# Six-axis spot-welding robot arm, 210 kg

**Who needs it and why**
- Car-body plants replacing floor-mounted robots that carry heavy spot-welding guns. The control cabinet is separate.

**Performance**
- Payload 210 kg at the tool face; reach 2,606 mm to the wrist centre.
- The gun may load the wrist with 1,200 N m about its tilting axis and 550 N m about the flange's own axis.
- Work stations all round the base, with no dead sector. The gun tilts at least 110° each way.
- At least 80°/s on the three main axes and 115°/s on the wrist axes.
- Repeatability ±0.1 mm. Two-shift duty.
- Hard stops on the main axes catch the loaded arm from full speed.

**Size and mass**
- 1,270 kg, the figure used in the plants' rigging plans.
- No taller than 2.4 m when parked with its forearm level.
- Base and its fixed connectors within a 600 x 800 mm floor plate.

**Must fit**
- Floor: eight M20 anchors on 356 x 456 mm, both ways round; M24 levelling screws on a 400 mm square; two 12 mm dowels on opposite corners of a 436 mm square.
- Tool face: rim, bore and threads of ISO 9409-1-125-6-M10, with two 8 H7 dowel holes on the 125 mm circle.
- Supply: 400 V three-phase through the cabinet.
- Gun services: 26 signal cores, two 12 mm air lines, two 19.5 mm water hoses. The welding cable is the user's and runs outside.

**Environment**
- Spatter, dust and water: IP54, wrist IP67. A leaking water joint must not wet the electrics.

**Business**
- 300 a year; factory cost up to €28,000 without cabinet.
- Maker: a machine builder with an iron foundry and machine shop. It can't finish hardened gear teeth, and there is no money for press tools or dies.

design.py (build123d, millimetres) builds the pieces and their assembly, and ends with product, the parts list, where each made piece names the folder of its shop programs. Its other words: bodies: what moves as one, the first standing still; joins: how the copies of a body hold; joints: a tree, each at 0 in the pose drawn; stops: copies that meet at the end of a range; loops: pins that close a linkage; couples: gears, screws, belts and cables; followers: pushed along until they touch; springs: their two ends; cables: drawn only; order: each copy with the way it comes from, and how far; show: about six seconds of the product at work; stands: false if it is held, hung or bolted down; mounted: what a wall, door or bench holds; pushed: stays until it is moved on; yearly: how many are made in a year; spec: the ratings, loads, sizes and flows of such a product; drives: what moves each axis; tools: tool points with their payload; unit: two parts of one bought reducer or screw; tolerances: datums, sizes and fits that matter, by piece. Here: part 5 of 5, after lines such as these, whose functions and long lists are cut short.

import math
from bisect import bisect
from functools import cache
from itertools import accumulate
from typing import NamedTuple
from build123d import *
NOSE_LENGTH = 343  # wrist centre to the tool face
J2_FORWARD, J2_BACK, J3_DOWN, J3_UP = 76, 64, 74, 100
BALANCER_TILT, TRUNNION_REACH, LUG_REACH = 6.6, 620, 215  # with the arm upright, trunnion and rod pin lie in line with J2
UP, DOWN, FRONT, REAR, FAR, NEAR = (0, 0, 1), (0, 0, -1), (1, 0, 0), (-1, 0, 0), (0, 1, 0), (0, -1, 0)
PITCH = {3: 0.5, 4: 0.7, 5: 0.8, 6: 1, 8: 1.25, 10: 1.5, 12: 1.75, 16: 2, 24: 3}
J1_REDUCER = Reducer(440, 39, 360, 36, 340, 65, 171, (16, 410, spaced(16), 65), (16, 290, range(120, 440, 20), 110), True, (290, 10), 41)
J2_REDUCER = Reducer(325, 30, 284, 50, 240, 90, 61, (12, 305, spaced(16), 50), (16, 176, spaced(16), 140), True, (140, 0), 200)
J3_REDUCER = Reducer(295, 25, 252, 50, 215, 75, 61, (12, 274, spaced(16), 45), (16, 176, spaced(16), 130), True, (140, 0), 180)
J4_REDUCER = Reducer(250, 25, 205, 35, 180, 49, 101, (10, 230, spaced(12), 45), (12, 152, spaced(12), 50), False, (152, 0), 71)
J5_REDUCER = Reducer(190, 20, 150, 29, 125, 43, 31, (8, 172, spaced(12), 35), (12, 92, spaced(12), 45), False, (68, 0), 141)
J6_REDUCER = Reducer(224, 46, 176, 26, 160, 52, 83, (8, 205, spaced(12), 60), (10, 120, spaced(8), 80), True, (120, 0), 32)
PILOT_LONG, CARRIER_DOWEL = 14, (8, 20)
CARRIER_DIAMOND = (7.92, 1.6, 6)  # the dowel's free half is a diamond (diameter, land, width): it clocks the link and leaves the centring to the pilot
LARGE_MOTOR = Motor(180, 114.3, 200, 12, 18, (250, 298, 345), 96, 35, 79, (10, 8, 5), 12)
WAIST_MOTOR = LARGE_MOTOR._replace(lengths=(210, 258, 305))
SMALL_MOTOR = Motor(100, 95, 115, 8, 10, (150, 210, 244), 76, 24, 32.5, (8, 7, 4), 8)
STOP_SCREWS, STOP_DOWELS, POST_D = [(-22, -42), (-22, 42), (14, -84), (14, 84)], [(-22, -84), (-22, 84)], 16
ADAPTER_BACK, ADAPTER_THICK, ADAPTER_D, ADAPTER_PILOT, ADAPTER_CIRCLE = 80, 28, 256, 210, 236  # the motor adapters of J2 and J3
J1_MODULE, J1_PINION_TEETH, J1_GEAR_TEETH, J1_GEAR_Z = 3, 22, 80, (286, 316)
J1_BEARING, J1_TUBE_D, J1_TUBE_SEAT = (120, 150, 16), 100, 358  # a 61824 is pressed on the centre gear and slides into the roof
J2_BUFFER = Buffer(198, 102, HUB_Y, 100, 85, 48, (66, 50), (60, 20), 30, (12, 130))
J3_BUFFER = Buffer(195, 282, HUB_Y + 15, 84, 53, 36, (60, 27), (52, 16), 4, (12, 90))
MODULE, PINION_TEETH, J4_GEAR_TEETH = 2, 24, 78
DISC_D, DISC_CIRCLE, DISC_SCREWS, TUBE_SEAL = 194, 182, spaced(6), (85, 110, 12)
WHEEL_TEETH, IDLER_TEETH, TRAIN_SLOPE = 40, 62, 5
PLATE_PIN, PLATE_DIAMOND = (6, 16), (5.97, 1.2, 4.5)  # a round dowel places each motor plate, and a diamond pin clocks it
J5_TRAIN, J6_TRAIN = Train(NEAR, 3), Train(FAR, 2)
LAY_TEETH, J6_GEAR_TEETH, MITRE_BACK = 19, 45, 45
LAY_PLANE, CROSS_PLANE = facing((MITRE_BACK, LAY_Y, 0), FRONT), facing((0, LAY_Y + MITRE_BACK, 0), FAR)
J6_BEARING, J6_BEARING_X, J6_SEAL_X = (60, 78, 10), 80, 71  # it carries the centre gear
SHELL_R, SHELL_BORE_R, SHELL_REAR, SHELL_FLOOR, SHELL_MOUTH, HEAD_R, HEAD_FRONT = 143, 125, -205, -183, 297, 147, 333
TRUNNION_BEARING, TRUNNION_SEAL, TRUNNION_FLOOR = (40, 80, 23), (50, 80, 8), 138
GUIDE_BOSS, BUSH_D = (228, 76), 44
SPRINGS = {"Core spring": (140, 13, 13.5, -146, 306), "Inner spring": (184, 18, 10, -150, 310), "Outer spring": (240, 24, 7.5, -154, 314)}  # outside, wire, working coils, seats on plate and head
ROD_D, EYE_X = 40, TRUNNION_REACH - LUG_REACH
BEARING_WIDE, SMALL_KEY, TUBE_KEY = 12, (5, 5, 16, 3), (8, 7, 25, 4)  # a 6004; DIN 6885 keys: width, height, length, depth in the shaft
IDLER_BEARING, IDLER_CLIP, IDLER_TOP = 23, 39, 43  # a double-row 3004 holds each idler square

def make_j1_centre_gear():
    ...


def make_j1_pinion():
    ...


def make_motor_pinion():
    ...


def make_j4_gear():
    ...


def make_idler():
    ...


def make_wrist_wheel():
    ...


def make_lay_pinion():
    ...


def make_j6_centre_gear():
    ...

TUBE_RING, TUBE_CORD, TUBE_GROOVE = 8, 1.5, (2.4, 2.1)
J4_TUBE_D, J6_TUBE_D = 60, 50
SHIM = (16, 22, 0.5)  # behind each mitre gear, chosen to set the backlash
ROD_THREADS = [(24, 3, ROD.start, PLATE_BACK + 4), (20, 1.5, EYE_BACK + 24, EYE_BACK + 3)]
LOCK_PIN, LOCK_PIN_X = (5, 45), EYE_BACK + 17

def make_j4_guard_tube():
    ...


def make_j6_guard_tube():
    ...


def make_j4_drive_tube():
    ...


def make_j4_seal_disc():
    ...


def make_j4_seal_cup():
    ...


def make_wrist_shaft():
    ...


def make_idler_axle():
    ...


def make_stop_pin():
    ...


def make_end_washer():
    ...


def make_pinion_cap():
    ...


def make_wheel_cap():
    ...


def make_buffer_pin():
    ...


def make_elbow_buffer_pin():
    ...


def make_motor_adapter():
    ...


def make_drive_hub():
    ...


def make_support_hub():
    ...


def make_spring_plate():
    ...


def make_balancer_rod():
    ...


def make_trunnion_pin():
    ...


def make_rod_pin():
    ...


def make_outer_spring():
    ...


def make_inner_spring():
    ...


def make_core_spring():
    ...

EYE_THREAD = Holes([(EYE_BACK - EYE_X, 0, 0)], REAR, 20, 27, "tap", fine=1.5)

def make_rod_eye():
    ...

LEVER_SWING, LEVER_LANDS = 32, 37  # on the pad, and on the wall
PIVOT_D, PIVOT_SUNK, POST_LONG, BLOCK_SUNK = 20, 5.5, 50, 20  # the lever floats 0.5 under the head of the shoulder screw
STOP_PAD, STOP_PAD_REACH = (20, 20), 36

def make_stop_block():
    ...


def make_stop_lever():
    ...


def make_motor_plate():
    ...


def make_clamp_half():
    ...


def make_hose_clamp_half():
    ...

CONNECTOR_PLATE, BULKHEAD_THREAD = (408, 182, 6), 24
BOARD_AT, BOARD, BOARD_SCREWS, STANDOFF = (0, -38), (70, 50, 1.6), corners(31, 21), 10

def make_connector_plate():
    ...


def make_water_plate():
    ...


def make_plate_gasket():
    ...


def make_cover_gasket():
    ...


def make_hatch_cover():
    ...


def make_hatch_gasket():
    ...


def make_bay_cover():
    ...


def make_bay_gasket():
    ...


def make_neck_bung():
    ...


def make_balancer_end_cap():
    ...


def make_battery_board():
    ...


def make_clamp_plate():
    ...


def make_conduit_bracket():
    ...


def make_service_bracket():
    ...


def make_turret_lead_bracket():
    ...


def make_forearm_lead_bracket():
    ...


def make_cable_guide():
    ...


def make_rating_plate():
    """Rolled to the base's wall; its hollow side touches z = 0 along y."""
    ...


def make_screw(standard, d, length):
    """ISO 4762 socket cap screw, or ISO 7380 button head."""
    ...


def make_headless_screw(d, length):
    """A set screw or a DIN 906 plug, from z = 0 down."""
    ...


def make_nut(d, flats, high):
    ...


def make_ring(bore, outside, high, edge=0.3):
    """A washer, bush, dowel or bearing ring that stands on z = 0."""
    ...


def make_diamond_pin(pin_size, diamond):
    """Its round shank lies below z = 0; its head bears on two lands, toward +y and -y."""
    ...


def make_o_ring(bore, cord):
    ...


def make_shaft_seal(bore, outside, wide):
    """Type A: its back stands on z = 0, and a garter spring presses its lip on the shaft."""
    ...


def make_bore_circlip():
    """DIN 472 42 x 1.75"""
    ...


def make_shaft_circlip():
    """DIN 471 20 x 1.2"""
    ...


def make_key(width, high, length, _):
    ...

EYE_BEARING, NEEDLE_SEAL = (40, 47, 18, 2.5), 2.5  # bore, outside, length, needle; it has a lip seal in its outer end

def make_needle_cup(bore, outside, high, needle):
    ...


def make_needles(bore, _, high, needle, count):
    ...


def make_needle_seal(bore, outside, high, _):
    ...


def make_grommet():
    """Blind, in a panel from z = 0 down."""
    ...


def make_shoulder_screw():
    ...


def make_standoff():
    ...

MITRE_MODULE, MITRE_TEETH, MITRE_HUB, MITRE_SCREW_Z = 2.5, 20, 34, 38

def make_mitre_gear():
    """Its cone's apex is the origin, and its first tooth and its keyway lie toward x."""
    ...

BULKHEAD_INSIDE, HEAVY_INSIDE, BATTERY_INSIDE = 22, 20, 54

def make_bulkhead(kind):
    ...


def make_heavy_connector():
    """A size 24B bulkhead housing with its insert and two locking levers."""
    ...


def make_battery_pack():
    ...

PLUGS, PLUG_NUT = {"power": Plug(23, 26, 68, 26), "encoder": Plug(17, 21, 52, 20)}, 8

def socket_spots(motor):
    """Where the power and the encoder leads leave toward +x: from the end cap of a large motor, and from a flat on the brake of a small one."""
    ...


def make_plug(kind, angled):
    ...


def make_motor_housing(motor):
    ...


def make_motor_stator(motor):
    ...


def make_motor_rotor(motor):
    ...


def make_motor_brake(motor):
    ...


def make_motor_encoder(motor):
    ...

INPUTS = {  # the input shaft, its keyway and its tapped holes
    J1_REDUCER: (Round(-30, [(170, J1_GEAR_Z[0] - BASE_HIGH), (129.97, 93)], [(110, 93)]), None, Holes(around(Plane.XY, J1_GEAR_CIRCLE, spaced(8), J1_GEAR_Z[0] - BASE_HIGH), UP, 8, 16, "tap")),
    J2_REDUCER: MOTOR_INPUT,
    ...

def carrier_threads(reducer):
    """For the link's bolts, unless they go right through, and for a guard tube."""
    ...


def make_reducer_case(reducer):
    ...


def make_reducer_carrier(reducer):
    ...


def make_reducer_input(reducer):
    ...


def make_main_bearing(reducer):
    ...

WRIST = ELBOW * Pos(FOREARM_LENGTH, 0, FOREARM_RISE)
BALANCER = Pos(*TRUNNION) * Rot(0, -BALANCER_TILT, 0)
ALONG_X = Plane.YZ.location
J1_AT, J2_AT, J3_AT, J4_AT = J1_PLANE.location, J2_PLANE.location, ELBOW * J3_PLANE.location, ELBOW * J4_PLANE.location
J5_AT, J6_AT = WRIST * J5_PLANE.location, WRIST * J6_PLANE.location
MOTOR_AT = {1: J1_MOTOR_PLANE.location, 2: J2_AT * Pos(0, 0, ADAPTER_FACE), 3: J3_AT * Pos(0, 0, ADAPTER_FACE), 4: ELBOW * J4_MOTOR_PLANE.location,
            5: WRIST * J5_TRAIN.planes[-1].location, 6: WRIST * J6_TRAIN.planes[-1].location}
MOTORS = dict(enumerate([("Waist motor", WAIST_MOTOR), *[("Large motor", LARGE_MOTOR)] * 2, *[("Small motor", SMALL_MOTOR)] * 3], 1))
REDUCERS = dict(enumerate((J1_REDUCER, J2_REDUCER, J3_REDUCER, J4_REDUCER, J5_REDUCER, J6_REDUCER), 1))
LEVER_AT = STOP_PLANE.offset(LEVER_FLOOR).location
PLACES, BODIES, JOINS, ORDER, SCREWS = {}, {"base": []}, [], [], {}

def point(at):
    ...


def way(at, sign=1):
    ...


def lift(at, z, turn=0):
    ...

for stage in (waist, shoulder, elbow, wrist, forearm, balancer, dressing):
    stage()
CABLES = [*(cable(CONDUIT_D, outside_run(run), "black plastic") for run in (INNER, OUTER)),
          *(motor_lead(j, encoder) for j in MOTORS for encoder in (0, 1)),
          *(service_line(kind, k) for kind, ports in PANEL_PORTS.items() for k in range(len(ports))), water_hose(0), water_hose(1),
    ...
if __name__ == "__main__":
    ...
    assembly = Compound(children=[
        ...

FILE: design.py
        *[at * make_j1_centre_gear() for at in PLACES["J1 centre gear"]],  # J1 centre gear
        *[at * make_j1_pinion() for at in PLACES["J1 pinion"]],  # J1 pinion
        *[at * make_end_washer() for at in PLACES["End washer"]],  # End washer
        *[at * make_buffer_pin() for at in PLACES["Buffer pin"]],  # Buffer pin
        *[at * make_elbow_buffer_pin() for at in PLACES["Elbow buffer pin"]],  # Elbow buffer pin
        *[at * make_pinion_cap() for at in PLACES["Pinion cap"]],  # Pinion cap
        *[at * make_wheel_cap() for at in PLACES["Wheel cap"]],  # Wheel cap
        *[at * make_stop_pin() for at in PLACES["Stop pin"]],  # Stop pin
        *[at * make_stop_block() for at in PLACES["Stop block"]],  # Stop block
        *[at * make_stop_lever() for at in PLACES["Stop lever"]],  # Stop lever
        *[at * make_motor_adapter() for at in PLACES["Motor adapter"]],  # Motor adapter
        *[at * make_balancer_rod() for at in PLACES["Balancer rod"]],  # Balancer rod
        *[at * make_rod_eye() for at in PLACES["Rod eye"]],  # Rod eye
        *[at * make_spring_plate() for at in PLACES["Spring plate"]],  # Spring plate
        *[at * make_outer_spring() for at in PLACES["Outer spring"]],  # Outer spring
        *[at * make_inner_spring() for at in PLACES["Inner spring"]],  # Inner spring
        *[at * make_core_spring() for at in PLACES["Core spring"]],  # Core spring
        *[at * make_balancer_end_cap() for at in PLACES["Balancer end cap"]],  # Balancer end cap
        *[at * make_trunnion_pin() for at in PLACES["Trunnion pin"]],  # Trunnion pin
        *[at * make_rod_pin() for at in PLACES["Rod pin"]],  # Rod pin
        *[at * make_j4_drive_tube() for at in PLACES["J4 drive tube"]],  # J4 drive tube
        *[at * make_j4_seal_disc() for at in PLACES["J4 seal disc"]],  # J4 seal disc
        *[at * make_j4_seal_cup() for at in PLACES["J4 seal cup"]],  # J4 seal cup
        *[at * make_j4_gear() for at in PLACES["J4 gear"]],  # J4 gear
        *[at * make_motor_pinion() for at in PLACES["Motor pinion"]],  # Motor pinion
        *[at * make_j4_guard_tube() for at in PLACES["J4 guard tube"]],  # J4 guard tube
        *[at * make_conduit_bracket() for at in PLACES["Conduit bracket"]],  # Conduit bracket
        *[at * make_service_bracket() for at in PLACES["Service bracket"]],  # Service bracket
        *[at * make_turret_lead_bracket() for at in PLACES["Turret lead bracket"]],  # Turret lead bracket
        *[at * make_forearm_lead_bracket() for at in PLACES["Forearm lead bracket"]],  # Forearm lead bracket
        *[at * make_motor_plate() for at in PLACES["Motor plate"]],  # Motor plate
        *[at * make_idler() for at in PLACES["Idler"]],  # Idler
        *[at * make_idler_axle() for at in PLACES["Idler axle"]],  # Idler axle
        *[at * make_wrist_wheel() for at in PLACES["Wrist wheel"]],  # Wrist wheel
        *[at * make_drive_hub() for at in PLACES["Drive hub"]],  # Drive hub
        *[at * make_support_hub() for at in PLACES["Support hub"]],  # Support hub
        *[at * make_wrist_shaft() for at in PLACES["Wrist shaft"]],  # Wrist shaft
        *[at * make_lay_pinion() for at in PLACES["Lay pinion"]],  # Lay pinion
        *[at * make_j6_centre_gear() for at in PLACES["J6 centre gear"]],  # J6 centre gear
        *[at * make_j6_guard_tube() for at in PLACES["J6 guard tube"]],  # J6 guard tube
        *[at * make_cable_guide() for at in PLACES["Cable guide"]],  # Cable guide
        *[at * make_cover_gasket() for at in PLACES["Cover gasket"]],  # Cover gasket
        *[at * make_hatch_cover() for at in PLACES["Hatch cover"]],  # Hatch cover
        *[at * make_hatch_gasket() for at in PLACES["Hatch gasket"]],  # Hatch gasket
        *[at * make_bay_cover() for at in PLACES["Bay cover"]],  # Bay cover
        *[at * make_bay_gasket() for at in PLACES["Bay gasket"]],  # Bay gasket
        *[at * make_neck_bung() for at in PLACES["Neck bung"]],  # Neck bung
        *[at * make_connector_plate() for at in PLACES["Connector plate"]],  # Connector plate
        *[at * make_water_plate() for at in PLACES["Water plate"]],  # Water plate
        *[at * make_clamp_plate() for at in PLACES["Clamp plate"]],  # Clamp plate
        *[at * make_plate_gasket() for at in PLACES["Plate gasket"]],  # Plate gasket
        *[at * make_battery_board() for at in PLACES["Battery board"]],  # Battery board
        *[at * make_rating_plate() for at in PLACES["Rating plate"]],  # Rating plate
        *[at * make_clamp_half() for at in PLACES["Clamp half"]],  # Clamp half
        *[at * make_hose_clamp_half() for at in PLACES["Hose clamp half"]],  # Hose clamp half
        *[at * make_motor_housing(WAIST_MOTOR) for at in PLACES["Waist motor housing"]],  # Waist motor housing
        *[at * make_motor_stator(WAIST_MOTOR) for at in PLACES["Waist motor stator"]],  # Waist motor stator
        *[at * make_motor_rotor(WAIST_MOTOR) for at in PLACES["Waist motor rotor"]],  # Waist motor rotor
        *[at * make_motor_brake(WAIST_MOTOR) for at in PLACES["Waist motor brake"]],  # Waist motor brake
        *[at * make_motor_encoder(WAIST_MOTOR) for at in PLACES["Waist motor encoder"]],  # Waist motor encoder
        *[at * make_o_ring(WAIST_MOTOR.pilot - 3.2, 2) for at in PLACES["Waist motor O-ring"]],  # Waist motor O-ring
        *[at * make_motor_housing(LARGE_MOTOR) for at in PLACES["Large motor housing"]],  # Large motor housing
        *[at * make_motor_stator(LARGE_MOTOR) for at in PLACES["Large motor stator"]],  # Large motor stator
        *[at * make_motor_rotor(LARGE_MOTOR) for at in PLACES["Large motor rotor"]],  # Large motor rotor
        *[at * make_motor_brake(LARGE_MOTOR) for at in PLACES["Large motor brake"]],  # Large motor brake
        *[at * make_motor_encoder(LARGE_MOTOR) for at in PLACES["Large motor encoder"]],  # Large motor encoder
        *[at * make_o_ring(LARGE_MOTOR.pilot - 3.2, 2) for at in PLACES["Large motor O-ring"]],  # Large motor O-ring
        *[at * make_motor_housing(SMALL_MOTOR) for at in PLACES["Small motor housing"]],  # Small motor housing
        *[at * make_motor_stator(SMALL_MOTOR) for at in PLACES["Small motor stator"]],  # Small motor stator
        *[at * make_motor_rotor(SMALL_MOTOR) for at in PLACES["Small motor rotor"]],  # Small motor rotor
        *[at * make_motor_brake(SMALL_MOTOR) for at in PLACES["Small motor brake"]],  # Small motor brake
        *[at * make_motor_encoder(SMALL_MOTOR) for at in PLACES["Small motor encoder"]],  # Small motor encoder
        *[at * make_o_ring(SMALL_MOTOR.pilot - 3.2, 2) for at in PLACES["Small motor O-ring"]],  # Small motor O-ring
        *[at * make_plug("power", False) for at in PLACES["Straight power plug"]],  # Straight power plug
        *[at * make_plug("encoder", False) for at in PLACES["Straight encoder plug"]],  # Straight encoder plug
        *[at * make_plug("power", True) for at in PLACES["Angled power plug"]],  # Angled power plug
        *[at * make_plug("encoder", True) for at in PLACES["Angled encoder plug"]],  # Angled encoder plug
        *[at * make_reducer_case(J1_REDUCER) for at in PLACES["J1 reducer case"]],  # J1 reducer case
        *[at * make_reducer_carrier(J1_REDUCER) for at in PLACES["J1 reducer carrier"]],  # J1 reducer carrier
        *[at * make_reducer_input(J1_REDUCER) for at in PLACES["J1 reducer input"]],  # J1 reducer input
        *[at * make_main_bearing(J1_REDUCER) for at in PLACES["J1 reducer main bearing"]],  # J1 reducer main bearing
        *[at * make_o_ring(J1_REDUCER.pilot - 4.8, 3) for at in PLACES["J1 reducer O-ring"]],  # J1 reducer O-ring
        *[at * make_reducer_case(J2_REDUCER) for at in PLACES["J2 reducer case"]],  # J2 reducer case
        *[at * make_reducer_carrier(J2_REDUCER) for at in PLACES["J2 reducer carrier"]],  # J2 reducer carrier
        *[at * make_reducer_input(J2_REDUCER) for at in PLACES["J2 reducer input"]],  # J2 reducer input
        *[at * make_main_bearing(J2_REDUCER) for at in PLACES["J2 reducer main bearing"]],  # J2 reducer main bearing
        *[at * make_o_ring(J2_REDUCER.pilot - 4.8, 3) for at in PLACES["J2 reducer O-ring"]],  # J2 reducer O-ring
        *[at * make_reducer_case(J3_REDUCER) for at in PLACES["J3 reducer case"]],  # J3 reducer case
        *[at * make_reducer_carrier(J3_REDUCER) for at in PLACES["J3 reducer carrier"]],  # J3 reducer carrier
        *[at * make_reducer_input(J3_REDUCER) for at in PLACES["J3 reducer input"]],  # J3 reducer input
        *[at * make_main_bearing(J3_REDUCER) for at in PLACES["J3 reducer main bearing"]],  # J3 reducer main bearing
        *[at * make_o_ring(J3_REDUCER.pilot - 4.8, 3) for at in PLACES["J3 reducer O-ring"]],  # J3 reducer O-ring
        *[at * make_reducer_case(J4_REDUCER) for at in PLACES["J4 reducer case"]],  # J4 reducer case
        *[at * make_reducer_carrier(J4_REDUCER) for at in PLACES["J4 reducer carrier"]],  # J4 reducer carrier
        *[at * make_reducer_input(J4_REDUCER) for at in PLACES["J4 reducer input"]],  # J4 reducer input
        *[at * make_main_bearing(J4_REDUCER) for at in PLACES["J4 reducer main bearing"]],  # J4 reducer main bearing
        *[at * make_o_ring(J4_REDUCER.pilot - 4.8, 3) for at in PLACES["J4 reducer O-ring"]],  # J4 reducer O-ring
        *[at * make_reducer_case(J5_REDUCER) for at in PLACES["J5 reducer case"]],  # J5 reducer case
        *[at * make_reducer_carrier(J5_REDUCER) for at in PLACES["J5 reducer carrier"]],  # J5 reducer carrier
        *[at * make_reducer_input(J5_REDUCER) for at in PLACES["J5 reducer input"]],  # J5 reducer input
        *[at * make_main_bearing(J5_REDUCER) for at in PLACES["J5 reducer main bearing"]],  # J5 reducer main bearing
        *[at * make_o_ring(J5_REDUCER.pilot - 4.8, 3) for at in PLACES["J5 reducer O-ring"]],  # J5 reducer O-ring
        *[at * make_reducer_case(J6_REDUCER) for at in PLACES["J6 reducer case"]],  # J6 reducer case
        *[at * make_reducer_carrier(J6_REDUCER) for at in PLACES["J6 reducer carrier"]],  # J6 reducer carrier
        *[at * make_reducer_input(J6_REDUCER) for at in PLACES["J6 reducer input"]],  # J6 reducer input
        *[at * make_main_bearing(J6_REDUCER) for at in PLACES["J6 reducer main bearing"]],  # J6 reducer main bearing
        *[at * make_o_ring(J6_REDUCER.pilot - 4.8, 3) for at in PLACES["J6 reducer O-ring"]],  # J6 reducer O-ring
        *[at * make_o_ring(ADAPTER_PILOT - 3.2, 2) for at in PLACES["Adapter O-ring"]],  # Adapter O-ring
        *[at * make_o_ring(J4_REDUCER.pilot - 4.8, 3) for at in PLACES["Seal cup O-ring"]],  # Seal cup O-ring
        *[at * make_o_ring(J1_TUBE_D - TUBE_GROOVE[0], TUBE_CORD) for at in PLACES["J1 tube O-ring"]],  # J1 tube O-ring
        *[at * make_o_ring(J4_TUBE_D - TUBE_GROOVE[0], TUBE_CORD) for at in PLACES["J4 tube O-ring"]],  # J4 tube O-ring
        *[at * make_o_ring(J6_TUBE_D - TUBE_GROOVE[0], TUBE_CORD) for at in PLACES["J6 tube O-ring"]],  # J6 tube O-ring
        *[at * make_ring(20, 27, BEARING_WIDE) for at in PLACES["Bearing inner ring"]],  # Bearing inner ring
        *[at * make_ring(27.6, 42, BEARING_WIDE) for at in PLACES["Bearing outer ring"]],  # Bearing outer ring
        *[at * make_ring(80, 87, 10) for at in PLACES["Thin bearing inner ring"]],  # Thin bearing inner ring
        *[at * make_ring(87.6, 100, 10) for at in PLACES["Thin bearing outer ring"]],  # Thin bearing outer ring
        *[at * make_ring(20, 27, IDLER_CLIP - IDLER_BEARING) for at in PLACES["Idler bearing inner ring"]],  # Idler bearing inner ring
        *[at * make_ring(27.6, 42, IDLER_CLIP - IDLER_BEARING) for at in PLACES["Idler bearing outer ring"]],  # Idler bearing outer ring
        *[at * make_ring(J1_BEARING[0], 130, J1_BEARING[2]) for at in PLACES["J1 gear bearing inner ring"]],  # J1 gear bearing inner ring
        *[at * make_ring(130.6, *J1_BEARING[1:]) for at in PLACES["J1 gear bearing outer ring"]],  # J1 gear bearing outer ring
        *[at * make_ring(J6_BEARING[0], 66, J6_BEARING[2]) for at in PLACES["J6 gear bearing inner ring"]],  # J6 gear bearing inner ring
        *[at * make_ring(66.6, *J6_BEARING[1:]) for at in PLACES["J6 gear bearing outer ring"]],  # J6 gear bearing outer ring
        *[at * make_needle_cup(*EYE_BEARING) for at in PLACES["Eye bearing cup"]],  # Eye bearing cup
        *[at * make_needles(*EYE_BEARING, 41) for at in PLACES["Eye bearing needles"]],  # Eye bearing needles
        *[at * make_needle_seal(*EYE_BEARING) for at in PLACES["Eye bearing seal"]],  # Eye bearing seal
        *[at * make_ring(TRUNNION_BEARING[0], 54, TRUNNION_BEARING[2], 1) for at in PLACES["Trunnion bearing inner ring"]],  # Trunnion bearing inner ring
        *[at * make_ring(54.6, *TRUNNION_BEARING[1:], 1) for at in PLACES["Trunnion bearing outer ring"]],  # Trunnion bearing outer ring
        *[at * make_shaft_seal(*TRUNNION_SEAL) for at in PLACES["Trunnion bearing seal"]],  # Trunnion bearing seal
        *[at * make_ring(ROD_D, BUSH_D, 40) for at in PLACES["Rod bush"]],  # Rod bush
        *[at * make_shaft_seal(100, 120, 12) for at in PLACES["J1 tube seal"]],  # J1 tube seal
        *[at * make_shaft_seal(60, 80, 8) for at in PLACES["J4 tube seal"]],  # J4 tube seal
        *[at * make_shaft_seal(50, 72, 8) for at in PLACES["J6 tube seal"]],  # J6 tube seal
        *[at * make_shaft_seal(90, 110, 12) for at in PLACES["Hub seal"]],  # Hub seal
        *[at * make_shaft_seal(*TUBE_SEAL) for at in PLACES["Drive tube seal"]],  # Drive tube seal
        *[at * make_mitre_gear() for at in PLACES["Mitre gear"]],  # Mitre gear
        *[at * make_headless_screw(5, 8) for at in PLACES["Set screw"]],  # Set screw
        *[at * make_headless_screw(8, 8) for at in PLACES["Grease plug"]],  # Grease plug
        *[at * make_key(*SMALL_KEY) for at in PLACES["Shaft key"]],  # Shaft key
        *[at * make_key(*TUBE_KEY) for at in PLACES["Tube key"]],  # Tube key
        *[at * make_bore_circlip() for at in PLACES["Bore circlip"]],  # Bore circlip
        *[at * make_shaft_circlip() for at in PLACES["Shaft circlip"]],  # Shaft circlip
        *[at * make_ring(0, 6, 20, 0.6) for at in PLACES["Dowel"]],  # Dowel
        *[at * make_diamond_pin(CARRIER_DOWEL, CARRIER_DIAMOND) for at in PLACES["Carrier dowel"]],  # Carrier dowel
        *[at * make_diamond_pin(PLATE_PIN, PLATE_DIAMOND) for at in PLACES["Diamond pin"]],  # Diamond pin
        *[at * make_ring(*SHIM, 0) for at in PLACES["Shim"]],  # Shim
        *[at * make_ring(0, *LOCK_PIN, 0.5) for at in PLACES["Lock pin"]],  # Lock pin
        *[at * make_ring(5.3, 10, 1, 0) for at in PLACES["Earth washer"]],  # Earth washer
        *[at * make_ring(0, POST_D, POST_LONG, 1.6) for at in PLACES["Stop post"]],  # Stop post
        *[at * make_shoulder_screw() for at in PLACES["Shoulder screw"]],  # Shoulder screw
        *[at * make_nut(24, 36, 21.5) for at in PLACES["Rod nut"]],  # Rod nut
        *[at * make_nut(24, 36, 12) for at in PLACES["Rod lock nut"]],  # Rod lock nut
        *[at * make_ring(J2_BUFFER.core, *J2_BUFFER.sleeve, 1) for at in PLACES["Buffer sleeve"]],  # Buffer sleeve
        *[at * make_ring(J3_BUFFER.core, *J3_BUFFER.sleeve, 1) for at in PLACES["Elbow buffer sleeve"]],  # Elbow buffer sleeve
        *[at * make_ring(0, *STOP_PAD) for at in PLACES["Stop pad"]],  # Stop pad
        *[at * make_grommet() for at in PLACES["Grommet"]],  # Grommet
        *[at * make_bulkhead("water") for at in PLACES["Water bulkhead"]],  # Water bulkhead
        *[at * make_bulkhead("air") for at in PLACES["Air bulkhead"]],  # Air bulkhead
        *[at * make_bulkhead("signal") for at in PLACES["Signal bulkhead"]],  # Signal bulkhead
        *[at * make_nut(BULKHEAD_THREAD, 30, 6) for at in PLACES["Bulkhead nut"]],  # Bulkhead nut
        *[at * make_heavy_connector() for at in PLACES["Power connector"]],  # Power connector
        *[at * make_heavy_connector() for at in PLACES["Encoder connector"]],  # Encoder connector
        *[at * make_battery_pack() for at in PLACES["Battery pack"]],  # Battery pack
        *[at * make_standoff() for at in PLACES["Standoff"]],  # Standoff
        *[at * make_screw("ISO4762", 3, 6) for at in PLACES["Screw M3x6"]],  # Screw M3x6
        *[at * make_screw("ISO4762", 4, 10) for at in PLACES["Screw M4x10"]],  # Screw M4x10
        *[at * make_screw("ISO4762", 4, 12) for at in PLACES["Screw M4x12"]],  # Screw M4x12
        *[at * make_screw("ISO4762", 4, 25) for at in PLACES["Screw M4x25"]],  # Screw M4x25
        *[at * make_screw("ISO4762", 5, 6) for at in PLACES["Screw M5x6"]],  # Screw M5x6
        *[at * make_screw("ISO4762", 5, 8) for at in PLACES["Screw M5x8"]],  # Screw M5x8
        *[at * make_screw("ISO4762", 5, 12) for at in PLACES["Screw M5x12"]],  # Screw M5x12
        *[at * make_screw("ISO4762", 5, 16) for at in PLACES["Screw M5x16"]],  # Screw M5x16
        *[at * make_screw("ISO4762", 6, 16) for at in PLACES["Screw M6x16"]],  # Screw M6x16
        *[at * make_screw("ISO4762", 6, 20) for at in PLACES["Screw M6x20"]],  # Screw M6x20
        *[at * make_screw("ISO4762", 6, 25) for at in PLACES["Screw M6x25"]],  # Screw M6x25
        *[at * make_screw("ISO4762", 6, 130) for at in PLACES["Screw M6x130"]],  # Screw M6x130
        *[at * make_screw("ISO4762", 8, 16) for at in PLACES["Screw M8x16"]],  # Screw M8x16
        *[at * make_screw("ISO4762", 8, 20) for at in PLACES["Screw M8x20"]],  # Screw M8x20
        *[at * make_screw("ISO4762", 8, 30) for at in PLACES["Screw M8x30"]],  # Screw M8x30
        *[at * make_screw("ISO4762", 8, 35) for at in PLACES["Screw M8x35"]],  # Screw M8x35
        *[at * make_screw("ISO4762", 8, 60) for at in PLACES["Screw M8x60"]],  # Screw M8x60
        *[at * make_screw("ISO4762", 10, 40) for at in PLACES["Screw M10x40"]],  # Screw M10x40
        *[at * make_screw("ISO4762", 10, 45) for at in PLACES["Screw M10x45"]],  # Screw M10x45
        *[at * make_screw("ISO4762", 10, 80) for at in PLACES["Screw M10x80"]],  # Screw M10x80
        *[at * make_screw("ISO4762", 12, 35) for at in PLACES["Screw M12x35"]],  # Screw M12x35
        *[at * make_screw("ISO4762", 12, 45) for at in PLACES["Screw M12x45"]],  # Screw M12x45
        *[at * make_screw("ISO4762", 12, 50) for at in PLACES["Screw M12x50"]],  # Screw M12x50
        *[at * make_screw("ISO4762", 12, 90) for at in PLACES["Screw M12x90"]],  # Screw M12x90
        *[at * make_screw("ISO4762", 12, 130) for at in PLACES["Screw M12x130"]],  # Screw M12x130
        *[at * make_screw("ISO4762", 16, 65) for at in PLACES["Screw M16x65"]],  # Screw M16x65
        *[at * make_screw("ISO4762", 16, 70) for at in PLACES["Screw M16x70"]],  # Screw M16x70
        *[at * make_screw("ISO4762", 16, 110) for at in PLACES["Screw M16x110"]],  # Screw M16x110
        *[at * make_screw("ISO4762", 16, 130) for at in PLACES["Screw M16x130"]],  # Screw M16x130
        *[at * make_screw("ISO4762", 16, 140) for at in PLACES["Screw M16x140"]],  # Screw M16x140
        *[at * make_screw("ISO7380", 5, 10) for at in PLACES["Button screw M5x10"]],  # Button screw M5x10
        *[at * make_screw("ISO7380", 5, 12) for at in PLACES["Button screw M5x12"]],  # Button screw M5x12
        *[at * make_screw("ISO7380", 5, 16) for at in PLACES["Button screw M5x16"]],  # Button screw M5x16
        *[at * make_screw("ISO7380", 6, 16) for at in PLACES["Button screw M6x16"]],  # Button screw M6x16
        *[at * make_screw("ISO7380", 6, 20) for at in PLACES["Button screw M6x20"]],  # Button screw M6x20
        *[at * make_screw("ISO7380", 8, 25) for at in PLACES["Button screw M8x25"]],  # Button screw M8x25
        *[at * make_screw("ISO7380", 8, 45) for at in PLACES["Button screw M8x45"]],  # Button screw M8x45
    ])

BLUE, BLACK, STEEL, OILED = "#1c86f2 paint", "#2b2b2d paint", "bright steel", "blackened steel"
# The iron is EN-GJS-600-3, the 42CrMo4 is quenched and tempered, and the springs are 51CrV4
MADE = {  # material and finish: pieces
    ("ductile iron", BLUE): ["Turret", "Lower arm", "Elbow housing", "Forearm", "Wrist body", "Balancer shell", "Balancer head"],
    ("ductile iron", BLACK): ["Base", "Tool flange"],
    ("aluminium A356", BLUE): ["Side cover"],
    ("aluminium 6061-T6", "aluminium"): ["Seal cover", "Clamp half", "Hose clamp half", "J4 seal disc", "J4 seal cup"],
    ("aluminium 5052-H32", "aluminium"): ["Rating plate"],
    ("case-hardening steel 16MnCr5", STEEL): ["J1 centre gear", "J1 pinion", "J4 gear", "Motor pinion", "Idler", "Wrist wheel", "Lay pinion", "J6 centre gear"],
    ("case-hardening steel 16MnCr5", OILED): ["Trunnion pin", "Rod pin"],
    ("alloy steel 42CrMo4", STEEL): ["J4 drive tube", "Wrist shaft", "Idler axle"],
    ("alloy steel 42CrMo4", OILED): ["Stop block", "Stop lever", "Buffer pin", "Elbow buffer pin"],
    ("alloy steel 42CrMo4", "chrome"): ["Balancer rod"],
    ("steel C45", OILED): ["Motor adapter", "Drive hub", "Support hub", "Spring plate", "End washer", "Pinion cap", "Wheel cap"],
    ("steel C45", "zinc steel"): ["Rod eye"],
    ("alloy steel 42CrMo4", BLUE): ["Stop pin"],
    ("structural steel S355", OILED): ["J1 guard tube", "J4 guard tube", "J6 guard tube", "Motor plate"],
    ("mild steel S235", BLACK): ["Connector plate", "Conduit bracket", "Service bracket", "Cable guide", "Hatch cover", "Bay cover", "Water plate", "Clamp plate", "Turret lead bracket", "Forearm lead bracket"],
    ("mild steel S235", BLUE): ["Balancer end cap"],
    ("spring steel", BLACK): list(SPRINGS),
    ("rubber NBR", "black rubber"): ["Seal cover gasket", "Cover gasket", "Hatch gasket", "Plate gasket", "Bay gasket"],
    ("foam", "black rubber"): ["Neck bung"],
    ("FR4", "green plastic"): ["Battery board"],
}
PIECES = {name: {"folder": name.lower().replace(" ", "_"), "material": material, "finish": finish} for (material, finish), names in MADE.items() for name in names}


def thread(male, d, pitch, start, end):
    start, end = ([round(v, 3) for v in p] if not isinstance(p, (int, float)) else [0, 0, p] for p in (start, end))
    return {"male": male, "d": d, "pitch": pitch, "from": start, "to": end}


def tapped(holes):
    return [thread(False, holes.d, holes.pitch, p, Vector(p) - Vector(holes.out) * holes.depth) for p in holes.at]


def bought(name, material, finish, grams, threads=(), **more):
    return {"bought": name, "material": material, "finish": finish, "grams": grams, **({"threads": list(threads)} if threads else {}), **more}


PIECES["Balancer rod"]["threads"] = [thread(True, *row) for row in ROD_THREADS]
PIECES["Rod eye"]["threads"] = tapped(EYE_THREAD)
MOTOR_RATINGS = {  # kW, N m, rated and top rpm, grams of housing, stator, rotor, brake and encoder
    "Waist motor": (5.5, 35, 1500, 3000, (6500, 9500, 6500, 4200, 800)),
    "Large motor": (7, 44, 1500, 3000, (7200, 12000, 8000, 4200, 800)),
    "Small motor": (2.5, 8, 3000, 6000, (1900, 3100, 1900, 1400, 400)),
}

for name, motor in dict(MOTORS.values()).items():
    kilowatts, torque, rated_rpm, top_rpm, grams = MOTOR_RATINGS[name]
    sold = f"AC servo motor {kilowatts} kW 400 V, {torque} N m at {rated_rpm} rpm, {top_rpm} rpm at most, IP67, with 24 V brake, absolute encoder and shaft seal"
    for part, mass in zip(("housing", "stator", "rotor", "brake", "encoder"), grams):
        shaft_end = [thread(False, motor.tapped, PITCH[motor.tapped], motor.shaft_long, motor.shaft_long - 2.5 * motor.tapped)] * (part == "rotor")
        ports = [thread(True, plug.thread, 1, spot, spot - Vector(FRONT) * (PLUG_NUT + 1)) for plug, spot in zip(PLUGS.values(), socket_spots(motor))] * (part == ("brake" if motor == SMALL_MOTOR else "encoder"))
        PIECES[f"{name} {part}"] = bought(sold, "aluminium" if part in ("housing", "encoder") else "steel", {"stator": "copper", "rotor": STEEL}.get(part, BLACK), mass, shaft_end + ports)
    PIECES[f"{name} O-ring"] = bought(sold, "rubber NBR", "black rubber", 2)
for (kind, plug), poles, grams in zip(PLUGS.items(), ("6 poles, 630 V, 30 A", "12 poles, 60 V, 3 A"), (110, 55)):
    for style in ("Straight", "Angled"):
        PIECES[f"{style} {kind} plug"] = bought(f"{style.lower()} circular {kind} plug M{plug.thread} x 1, {poles}, IP67", "zinc alloy", "nickel", grams, [thread(False, plug.thread, 1, -PLUG_NUT, 0)])
REDUCER_GRAMS = ((21500, 46000, 11000, 880), (19000, 34000, 2400, 630), (13000, 27500, 2400, 570), (6100, 11400, 1560, 480), (3400, 5700, 260, 340), (6000, 7000, 1500, 420))
REDUCER_PEAKS = (7840, 12250, 9310, 2940, 2500, 1225)  # N m at start and stop
for (j, reducer), grams, torque in zip(REDUCERS.items(), REDUCER_GRAMS, REDUCER_PEAKS):
    sold = f"{'hollow ' * (j in (1, 4, 6))}two-stage cycloidal reducer {reducer.across} mm, {reducer.ratio}:1, {torque} N m at start and stop, with main bearings and seals"
    threads = {"carrier": [row for holes in carrier_threads(reducer) for row in tapped(holes)], "input": tapped(INPUTS[reducer][2]) if INPUTS[reducer][2] else ()}
    for part, mass in zip(("case", "carrier", "input", "main bearing"), grams):
        PIECES[f"J{j} reducer {part}"] = bought(sold, "alloy steel", BLACK if part == "case" else OILED, mass, threads.get(part, ()))
    PIECES[f"J{j} reducer O-ring"] = bought(sold, "rubber NBR", "black rubber", 6)
PIECES |= {name: {"bought": f"{standard} M{d}x{length}", "finish": OILED if d > 6 else "zinc steel"} for name, (standard, d, length) in SCREWS.items()}
PIECES |= {name: {"bought": code} for name, code in (
    ("Bearing inner ring", "BEARING 6004"), ("Bearing outer ring", "BEARING 6004"), ("Adapter O-ring", f"ORING {ADAPTER_PILOT - 3.2:g}x2"), ("Set screw", "ISO4026 M5x8"),
    ("Seal cup O-ring", f"ORING {J4_REDUCER.pilot - 4.8:g}x3"),
    ("Dowel", "ISO2338 6x20"), ("Lock pin", "ISO2338 5x45"), ("Rod nut", "ISO4032 M24"), ("Rod lock nut", "ISO4035 M24"))}
PIECES |= {f"J{j} tube O-ring": {"bought": f"ORING {d - TUBE_GROOVE[0]:g}x{TUBE_CORD}"} for j, d in ((1, J1_TUBE_D), (4, J4_TUBE_D), (6, J6_TUBE_D))}
for name, sold, grams in (("Thin bearing", "thin section bearing 80 x 100 x 10, radial, 15 kN", 75), ("J1 gear bearing", "thin section bearing 120 x 150 x 16, radial, 29 kN", 255),
                          ("J6 gear bearing", "thin section bearing 60 x 78 x 10, radial, 11.4 kN", 55), ("Idler bearing", "double-row angular contact ball bearing 3004, 20 x 42 x 16, 14.5 kN", 45),
                          ("Trunnion bearing", "spherical roller bearing 22208, 40 x 80 x 23, 96 kN", 265)):
    PIECES |= {f"{name} {ring} ring": bought(sold, "bearing steel 100Cr6", STEEL, grams) for ring in ("inner", "outer")}
for part, material, grams in (("cup", "case-hardened sheet steel", 25), ("needles", "bearing steel 100Cr6 needles in a steel cage", 19), ("seal", "rubber NBR", 1)):
    PIECES[f"Eye bearing {part}"] = bought("sealed drawn cup needle bearing HK4018-RS, 40 x 47 x 18", material, "black rubber" if part == "seal" else STEEL, grams)
PIECES |= {name: bought(f"rotary shaft seal {size}, type A, nbr", "rubber NBR", "black rubber", grams)
           for name, size, grams in (("J1 tube seal", "100 x 120 x 12", 60), ("J4 tube seal", "60 x 80 x 8", 28), ("J6 tube seal", "50 x 72 x 8", 26), ("Hub seal", "90 x 110 x 12", 55),
                                     ("Trunnion bearing seal", "50 x 80 x 8", 35))}
PIECES |= {f"{kind.capitalize()} bulkhead": bought(name, "brass", "nickel", 120, [thread(True, BULKHEAD_THREAD, 1.5, 0, -BULKHEAD_INSIDE)]) for kind, name in (
    ("water", "bulkhead hose coupling M24 x 1.5 for 19.5 mm water hose, 10 bar"), ("air", "bulkhead push-in fitting M24 x 1.5 for 12 mm air tube, 10 bar"),
    ("signal", "circular panel connector, 26 pins, 60 V, 4 A, mounting thread M24 x 1.5"))}
PIECES |= {
    "Drive tube seal": bought("rotary shaft seal 85 x 110 x 12, type A, fkm", "rubber FKM", "black rubber", 75),
    "Rod bush": bought("wrapped composite bush 40 x 44 x 40", "mild steel strip with sintered bronze and PTFE lining", "tin-plated steel", 79),
    "Mitre gear": bought("mitre gear, module 2.5, 20 teeth, hardened, bore 16 with keyway and set screw hole", "steel C45", STEEL, 190, [thread(False, 5, 0.8, (0, MITRE_HUB / 2, MITRE_SCREW_Z), (0, 8, MITRE_SCREW_Z))]),
    "Grease plug": bought("taper screw plug DIN906 M8x1, steel, hexagon socket 4", "mild steel S235", OILED, 2.5, [thread(True, 8, 1, 0, -8)]),
    "Shaft key": bought("parallel key DIN6885 A 5 x 5 x 16, steel C45", "steel C45", STEEL, 3),
    "Tube key": bought("parallel key DIN6885 A 8 x 7 x 25, steel C45", "steel C45", STEEL, 10),
    "Bore circlip": bought("bore circlip DIN 472 42 x 1.75, groove 44.5 x 1.85", "spring steel", OILED, 5.4),
    "Shaft circlip": bought("shaft circlip DIN 471 20 x 1.2, groove 19 x 1.3", "spring steel", OILED, 1.3),
    "Shoulder screw": bought("shoulder screw 20 x 25, M16, 12.9", "alloy steel", OILED, 168, [thread(True, 16, 2, 0, -22)]),
    "Diamond pin": bought("hardened and ground diamond dowel pin, steel, shank 6 p6 x 8, head 5.97 x 8 with lands of 1.2", "bearing steel 100Cr6", STEEL, 2.8),
    "Stop post": bought("hardened dowel pin 16 m6 x 50, steel, ISO 8734", "bearing steel 100Cr6", STEEL, 78),
    "Carrier dowel": bought("hardened and ground diamond dowel pin, steel, shank 8 p6 x 10, head 7.92 x 10 with lands of 1.6", "bearing steel 100Cr6", STEEL, 6.2),
    "Shim": bought("shim ring DIN 988 16 x 22 x 0.5, steel", "spring steel", STEEL, 0.7),
    "Buffer sleeve": bought("polyurethane buffer tube 48 x 66 x 50, 90 Shore A", "polyurethane", "black plastic", 96),
    "Elbow buffer sleeve": bought("polyurethane buffer tube 36 x 60 x 27, 90 Shore A", "polyurethane", "black plastic", 58),
    "Stop pad": bought("polyurethane buffer rod 20 x 20, 90 Shore A", "polyurethane", "black plastic", 7.5),
    "Grommet": bought("rubber grommet, blind, for a 40 mm hole, 40 x 32, 2 mm panel", "rubber", "black rubber", 7.76, flexible=True),
    "Earth washer": bought("serrated lock washer M5, DIN 6798 A, 5.3 x 10", "spring steel", "zinc steel", 0.3),
    "Bulkhead nut": bought("lock nut M24 x 1.5", "brass", "nickel", 16, [thread(False, BULKHEAD_THREAD, 1.5, 0, 6)]),
    "Power connector": bought("heavy-duty connector size 24B, bulkhead, modular: 9 poles 40 A and 16 poles 16 A at 400 V, 12 brake poles, and earth", "aluminium", "grey paint", 420),
    "Encoder connector": bought("heavy-duty connector size 24B, bulkhead, 64 poles 250 V 10 A", "aluminium", "grey paint", 380),
    "Battery pack": bought("lithium thionyl chloride battery pack 3.6 V 5 Ah in a panel case with lid", "ABS", "black plastic", 110),
    "Standoff": bought("male-female hexagon standoff M3 x 10 + 6, 5.5 across flats, brass", "brass", "brass", 2, [thread(True, 3, 0.5, -0.75, -6), thread(False, 3, 0.5, STANDOFF, STANDOFF - 6)]),
}


def hinge(name, on_body, moves, at, axis, *travel):
    return {"name": name, "type": "hinge", "on": on_body, "moves": moves, "at": point(at), "axis": list(axis), **({"range": list(travel)} if travel else {})}


def spindle(body, on_body, at):
    return hinge(body, on_body, body, at, way(at))


def gearing(follows, drive, driven_teeth, driving_teeth, *between):
    return {"follows": follows, "drive": drive, "ratio": -driving_teeth / driven_teeth, "between": list(between)}


def train_couples(j, train, first, wheel, first_idler):
    bodies = [first, *(f"J{j} idler {k + 1}" for k in range(train.idlers)), f"J{j} rotor"]
    gears = [wheel, *(f"Idler-{first_idler + k}" for k in range(train.idlers)), f"Motor pinion-{j - 3}"]
    return [gearing(bodies[k + 1], bodies[k], train.teeth[k + 1], train.teeth[k], gears[k + 1], gears[k]) for k in range(train.idlers + 1)]


def drive(j, speed, gearing, meshes):
    """Rated: what the motor gives without end, through the reducer at 85% and each pair of gears at 98.5%. Peak: the reducer's limit, which the motor exceeds."""
    name = MOTORS[j][0]
    copy = sum(MOTORS[k][0] == name for k in range(1, j + 1))
    rated = MOTOR_RATINGS[name][1] * gearing * REDUCERS[j].ratio * 0.85 * 0.985**meshes
    return {"joint": f"J{j}", "by": [f"{name} {part}-{copy}" for part in ("stator", "rotor")], "rated": int(rated // 10 * 10), "peak": REDUCER_PEAKS[j - 1], "speed": speed, "brake": True}


ROD_AXIS = BALANCER * ALONG_X
ROD_STROKE = math.sqrt(TRUNNION_REACH**2 + LUG_REACH**2 - 2 * TRUNNION_REACH * LUG_REACH * math.cos(math.radians(J2_FORWARD))) - EYE_X

product = {
    "name": "Six-axis spot-welding arm",
    "yearly": 300,
    "pieces": PIECES,
    "bodies": BODIES,
    # Circlips are set with pliers; dowels, bushes and seals are tight by their own oversize, though drawn at their nominal size; "glue" on steel is retaining compound;
    # screws get locking sealant, which also shuts the tapped holes of the two motor plates, and the faces of carriers, hubs and motor plates get flange sealant
    "joins": JOINS,
    # The stop posts both carry shear, so their holes are finished through block and base at once, with the block screwed down; the programs ream each piece alone
    "tolerances": {"together": [["Base", "Stop block"]]},
    "joints": [
        hinge("J1", "base", "turret", J1_AT, UP, -180, 180),
        hinge("J2", "turret", "lower arm", J2_AT, FAR, -J2_BACK, J2_FORWARD),
        hinge("J3", "lower arm", "elbow", J3_AT, FAR, -J3_UP, J3_DOWN),
        hinge("J4", "elbow", "forearm", J4_AT, FRONT, -200, 200),
        hinge("J5", "forearm", "wrist", WRIST, FAR, -125, 125),
        hinge("J6", "wrist", "flange", J6_AT, FRONT, -360, 360),
        hinge("stop lever", "base", "stop lever", LEVER_AT, UP, -LEVER_SWING, LEVER_SWING),
        hinge("balancer", "turret", "balancer", BALANCER, FAR, -21, 21),
        {"name": "balancer rod", "type": "slide", "on": "balancer", "moves": "balancer rod", "at": point(lift(ROD_AXIS, HEAD_FRONT)), "axis": way(ROD_AXIS), "range": [0, round(ROD_STROKE + 1)]},
        spindle("J1 gear", "turret", J1_AT), spindle("J4 gear", "elbow", J4_AT), spindle("J6 gear", "wrist", J6_AT),
        spindle("J5 shaft", "forearm", WRIST * J5_TRAIN.planes[0].location), spindle("cross shaft", "forearm", WRIST * CROSS_PLANE.location), spindle("lay shaft", "wrist", WRIST * LAY_PLANE.location),
        *(spindle(f"J{j} rotor", body, MOTOR_AT[j]) for j, body in enumerate(("turret", "turret", "elbow", "elbow", "forearm", "forearm"), 1)),
        *(spindle(f"J{j} idler {k}", "forearm", WRIST * plane.location) for j, train in ((5, J5_TRAIN), (6, J6_TRAIN)) for k, plane in enumerate(train.planes[1:-1], 1)),
    ],
    "stops": [{"joint": "stop lever", "at": side * LEVER_SWING, "between": ["Stop lever-1", pad]} for side, pad in ((1, "Stop pad-1"), (-1, "Stop pad-2"))],
    "followers": [{"joint": "stop lever", "between": ["Stop lever-1", "Stop pin-1"], "pushed": True}],
    "loops": [{"between": ["balancer rod", "lower arm"], "at": point(lift(ROD_AXIS, EYE_X)), "axis": list(FAR)}],
    "couples": [
        *({"follows": driven, "drive": f"J{j}", "ratio": REDUCERS[j].ratio, "between": [f"J{j} reducer input-1", f"J{j} reducer {'case' if j == 5 else 'carrier'}-1"], "unit": True}
          for j, driven in enumerate(("J1 gear", "J2 rotor", "J3 rotor", "J4 gear", "J5 shaft", "J6 gear"), 1)),
        gearing("J1 rotor", "J1 gear", J1_PINION_TEETH, -J1_GEAR_TEETH, "J1 pinion-1", "J1 centre gear-1"),  # the motor hangs shaft down
        gearing("J4 rotor", "J4 gear", PINION_TEETH, J4_GEAR_TEETH, "Motor pinion-1", "J4 gear-1"),
        gearing("lay shaft", "J6 gear", LAY_TEETH, J6_GEAR_TEETH, "Lay pinion-1", "J6 centre gear-1"),
        gearing("cross shaft", "lay shaft", MITRE_TEETH, MITRE_TEETH, "Mitre gear-2", "Mitre gear-1"),  # this pair spans J5, so the cross shaft and the J6 motor turn by J5's angle too
        *train_couples(5, J5_TRAIN, "J5 shaft", "Wrist wheel-1", 1),
        *train_couples(6, J6_TRAIN, "cross shaft", "Wrist wheel-2", 1 + J5_TRAIN.idlers),
    ],
    # The springs are wound left and right by turns, ground at their ends, preset and shot-peened; a press holds them at their fitted length while the rod's nuts go on
    "springs": [{"copy": f"{name}-1", "from": ["balancer rod", point(lift(ROD_AXIS, spring[3]))], "to": ["balancer", point(lift(ROD_AXIS, spring[4]))]} for name, spring in SPRINGS.items()],
    # Rails, all from the cabinet, which fuses them: 400 V three-phase from six servo drives (J1: 17 A, 35 A peak; J2 and J3: 21 A, 38 A peak; J4 to J6: 8 A, 16 A peak),
    # 24 V 6 A for the brakes, and 5 V 1 A for the encoders. The cabinet's two-channel stop circuit cuts the drives and the brake rail.
    # In the arm: 3.6 V from the battery pack, through the board's fuse and six diodes, keeps the encoders counting.
    # Each motor has one power lead (three phases and earth, with a brake pair: 2.5 mm2 for J1, 4 mm2 for J2 and J3, else 1.5 mm2) from the power connector,
    # and one encoder lead (5 V, data, battery, winding sensor) from the encoder connector. A power plug feeds one motor: it bears 30 A steadily, and the peaks for their seconds.
    # The user's 26 cores, two air and two water lines end on the service bracket.
    # The gun's water, air and signal lines go on through J4, over the bridges in the motor bay, and through the wrist. Its welding current and its motor's leads are the user's
    # dress pack, which runs outside, on the threads of the lower arm, the elbow, the forearm and the wrist body; with it, J6 is set to +-125 degrees.
    # Earth: the base has two tapped holes for the floor's lead, the connector plate a stud, and the lower arm a jumper; the other links have it from their motors.
    "cables": CABLES,
    "drives": [drive(1, 120, J1_GEAR_TEETH / J1_PINION_TEETH, 1),
               drive(2, 90, 1, 0),  # weight and payload ask up to 13,350 N m; less the balancer's pull, 7,300 is the most in any pose
               drive(3, 100, 1, 0),
               drive(4, 140, J4_GEAR_TEETH / PINION_TEETH, 1),
               drive(5, 130, WHEEL_TEETH / PINION_TEETH, J5_TRAIN.idlers + 1),
               drive(6, 220, WHEEL_TEETH / PINION_TEETH * J6_GEAR_TEETH / LAY_TEETH, J6_TRAIN.idlers + 3) | {"with": "J5"}],
    "tools": [{"on": "Tool flange-1", "at": point(WRIST * Pos(NOSE_LENGTH, 0, 0)), "payload_kg": 210}],
    "order": ORDER,
    "show": [
        {"move": {"J1": -40, "J2": 25, "J3": 5, "J4": 0, "J5": 55, "J6": 90}, "seconds": 1.4},
        {"move": {"J2": 42, "J3": -4, "J5": 52}, "seconds": 0.7},
        {"move": {"J1": -10, "J2": 34, "J3": 8, "J4": -45, "J5": 60, "J6": 0}, "seconds": 0.9},
        {"move": {"J1": 35, "J2": 40, "J3": -15, "J4": 90, "J5": -70, "J6": -120}, "seconds": 1.4},
        {"move": {"J1": 15, "J2": -30, "J3": 20, "J4": 40, "J5": 20, "J6": 0}, "seconds": 1.2},
        {"move": {"J1": 0, "J2": 0, "J3": 0, "J4": 0, "J5": 0, "J6": 0}, "seconds": 0.8},
    ],
    "stands": False,
    "mounted": ["Base-1"],
    "spec": {"grams": 1270000, "volts": 400, "ip": 54, "mates": [["Tool flange-1", "PCD 125"]]},
}
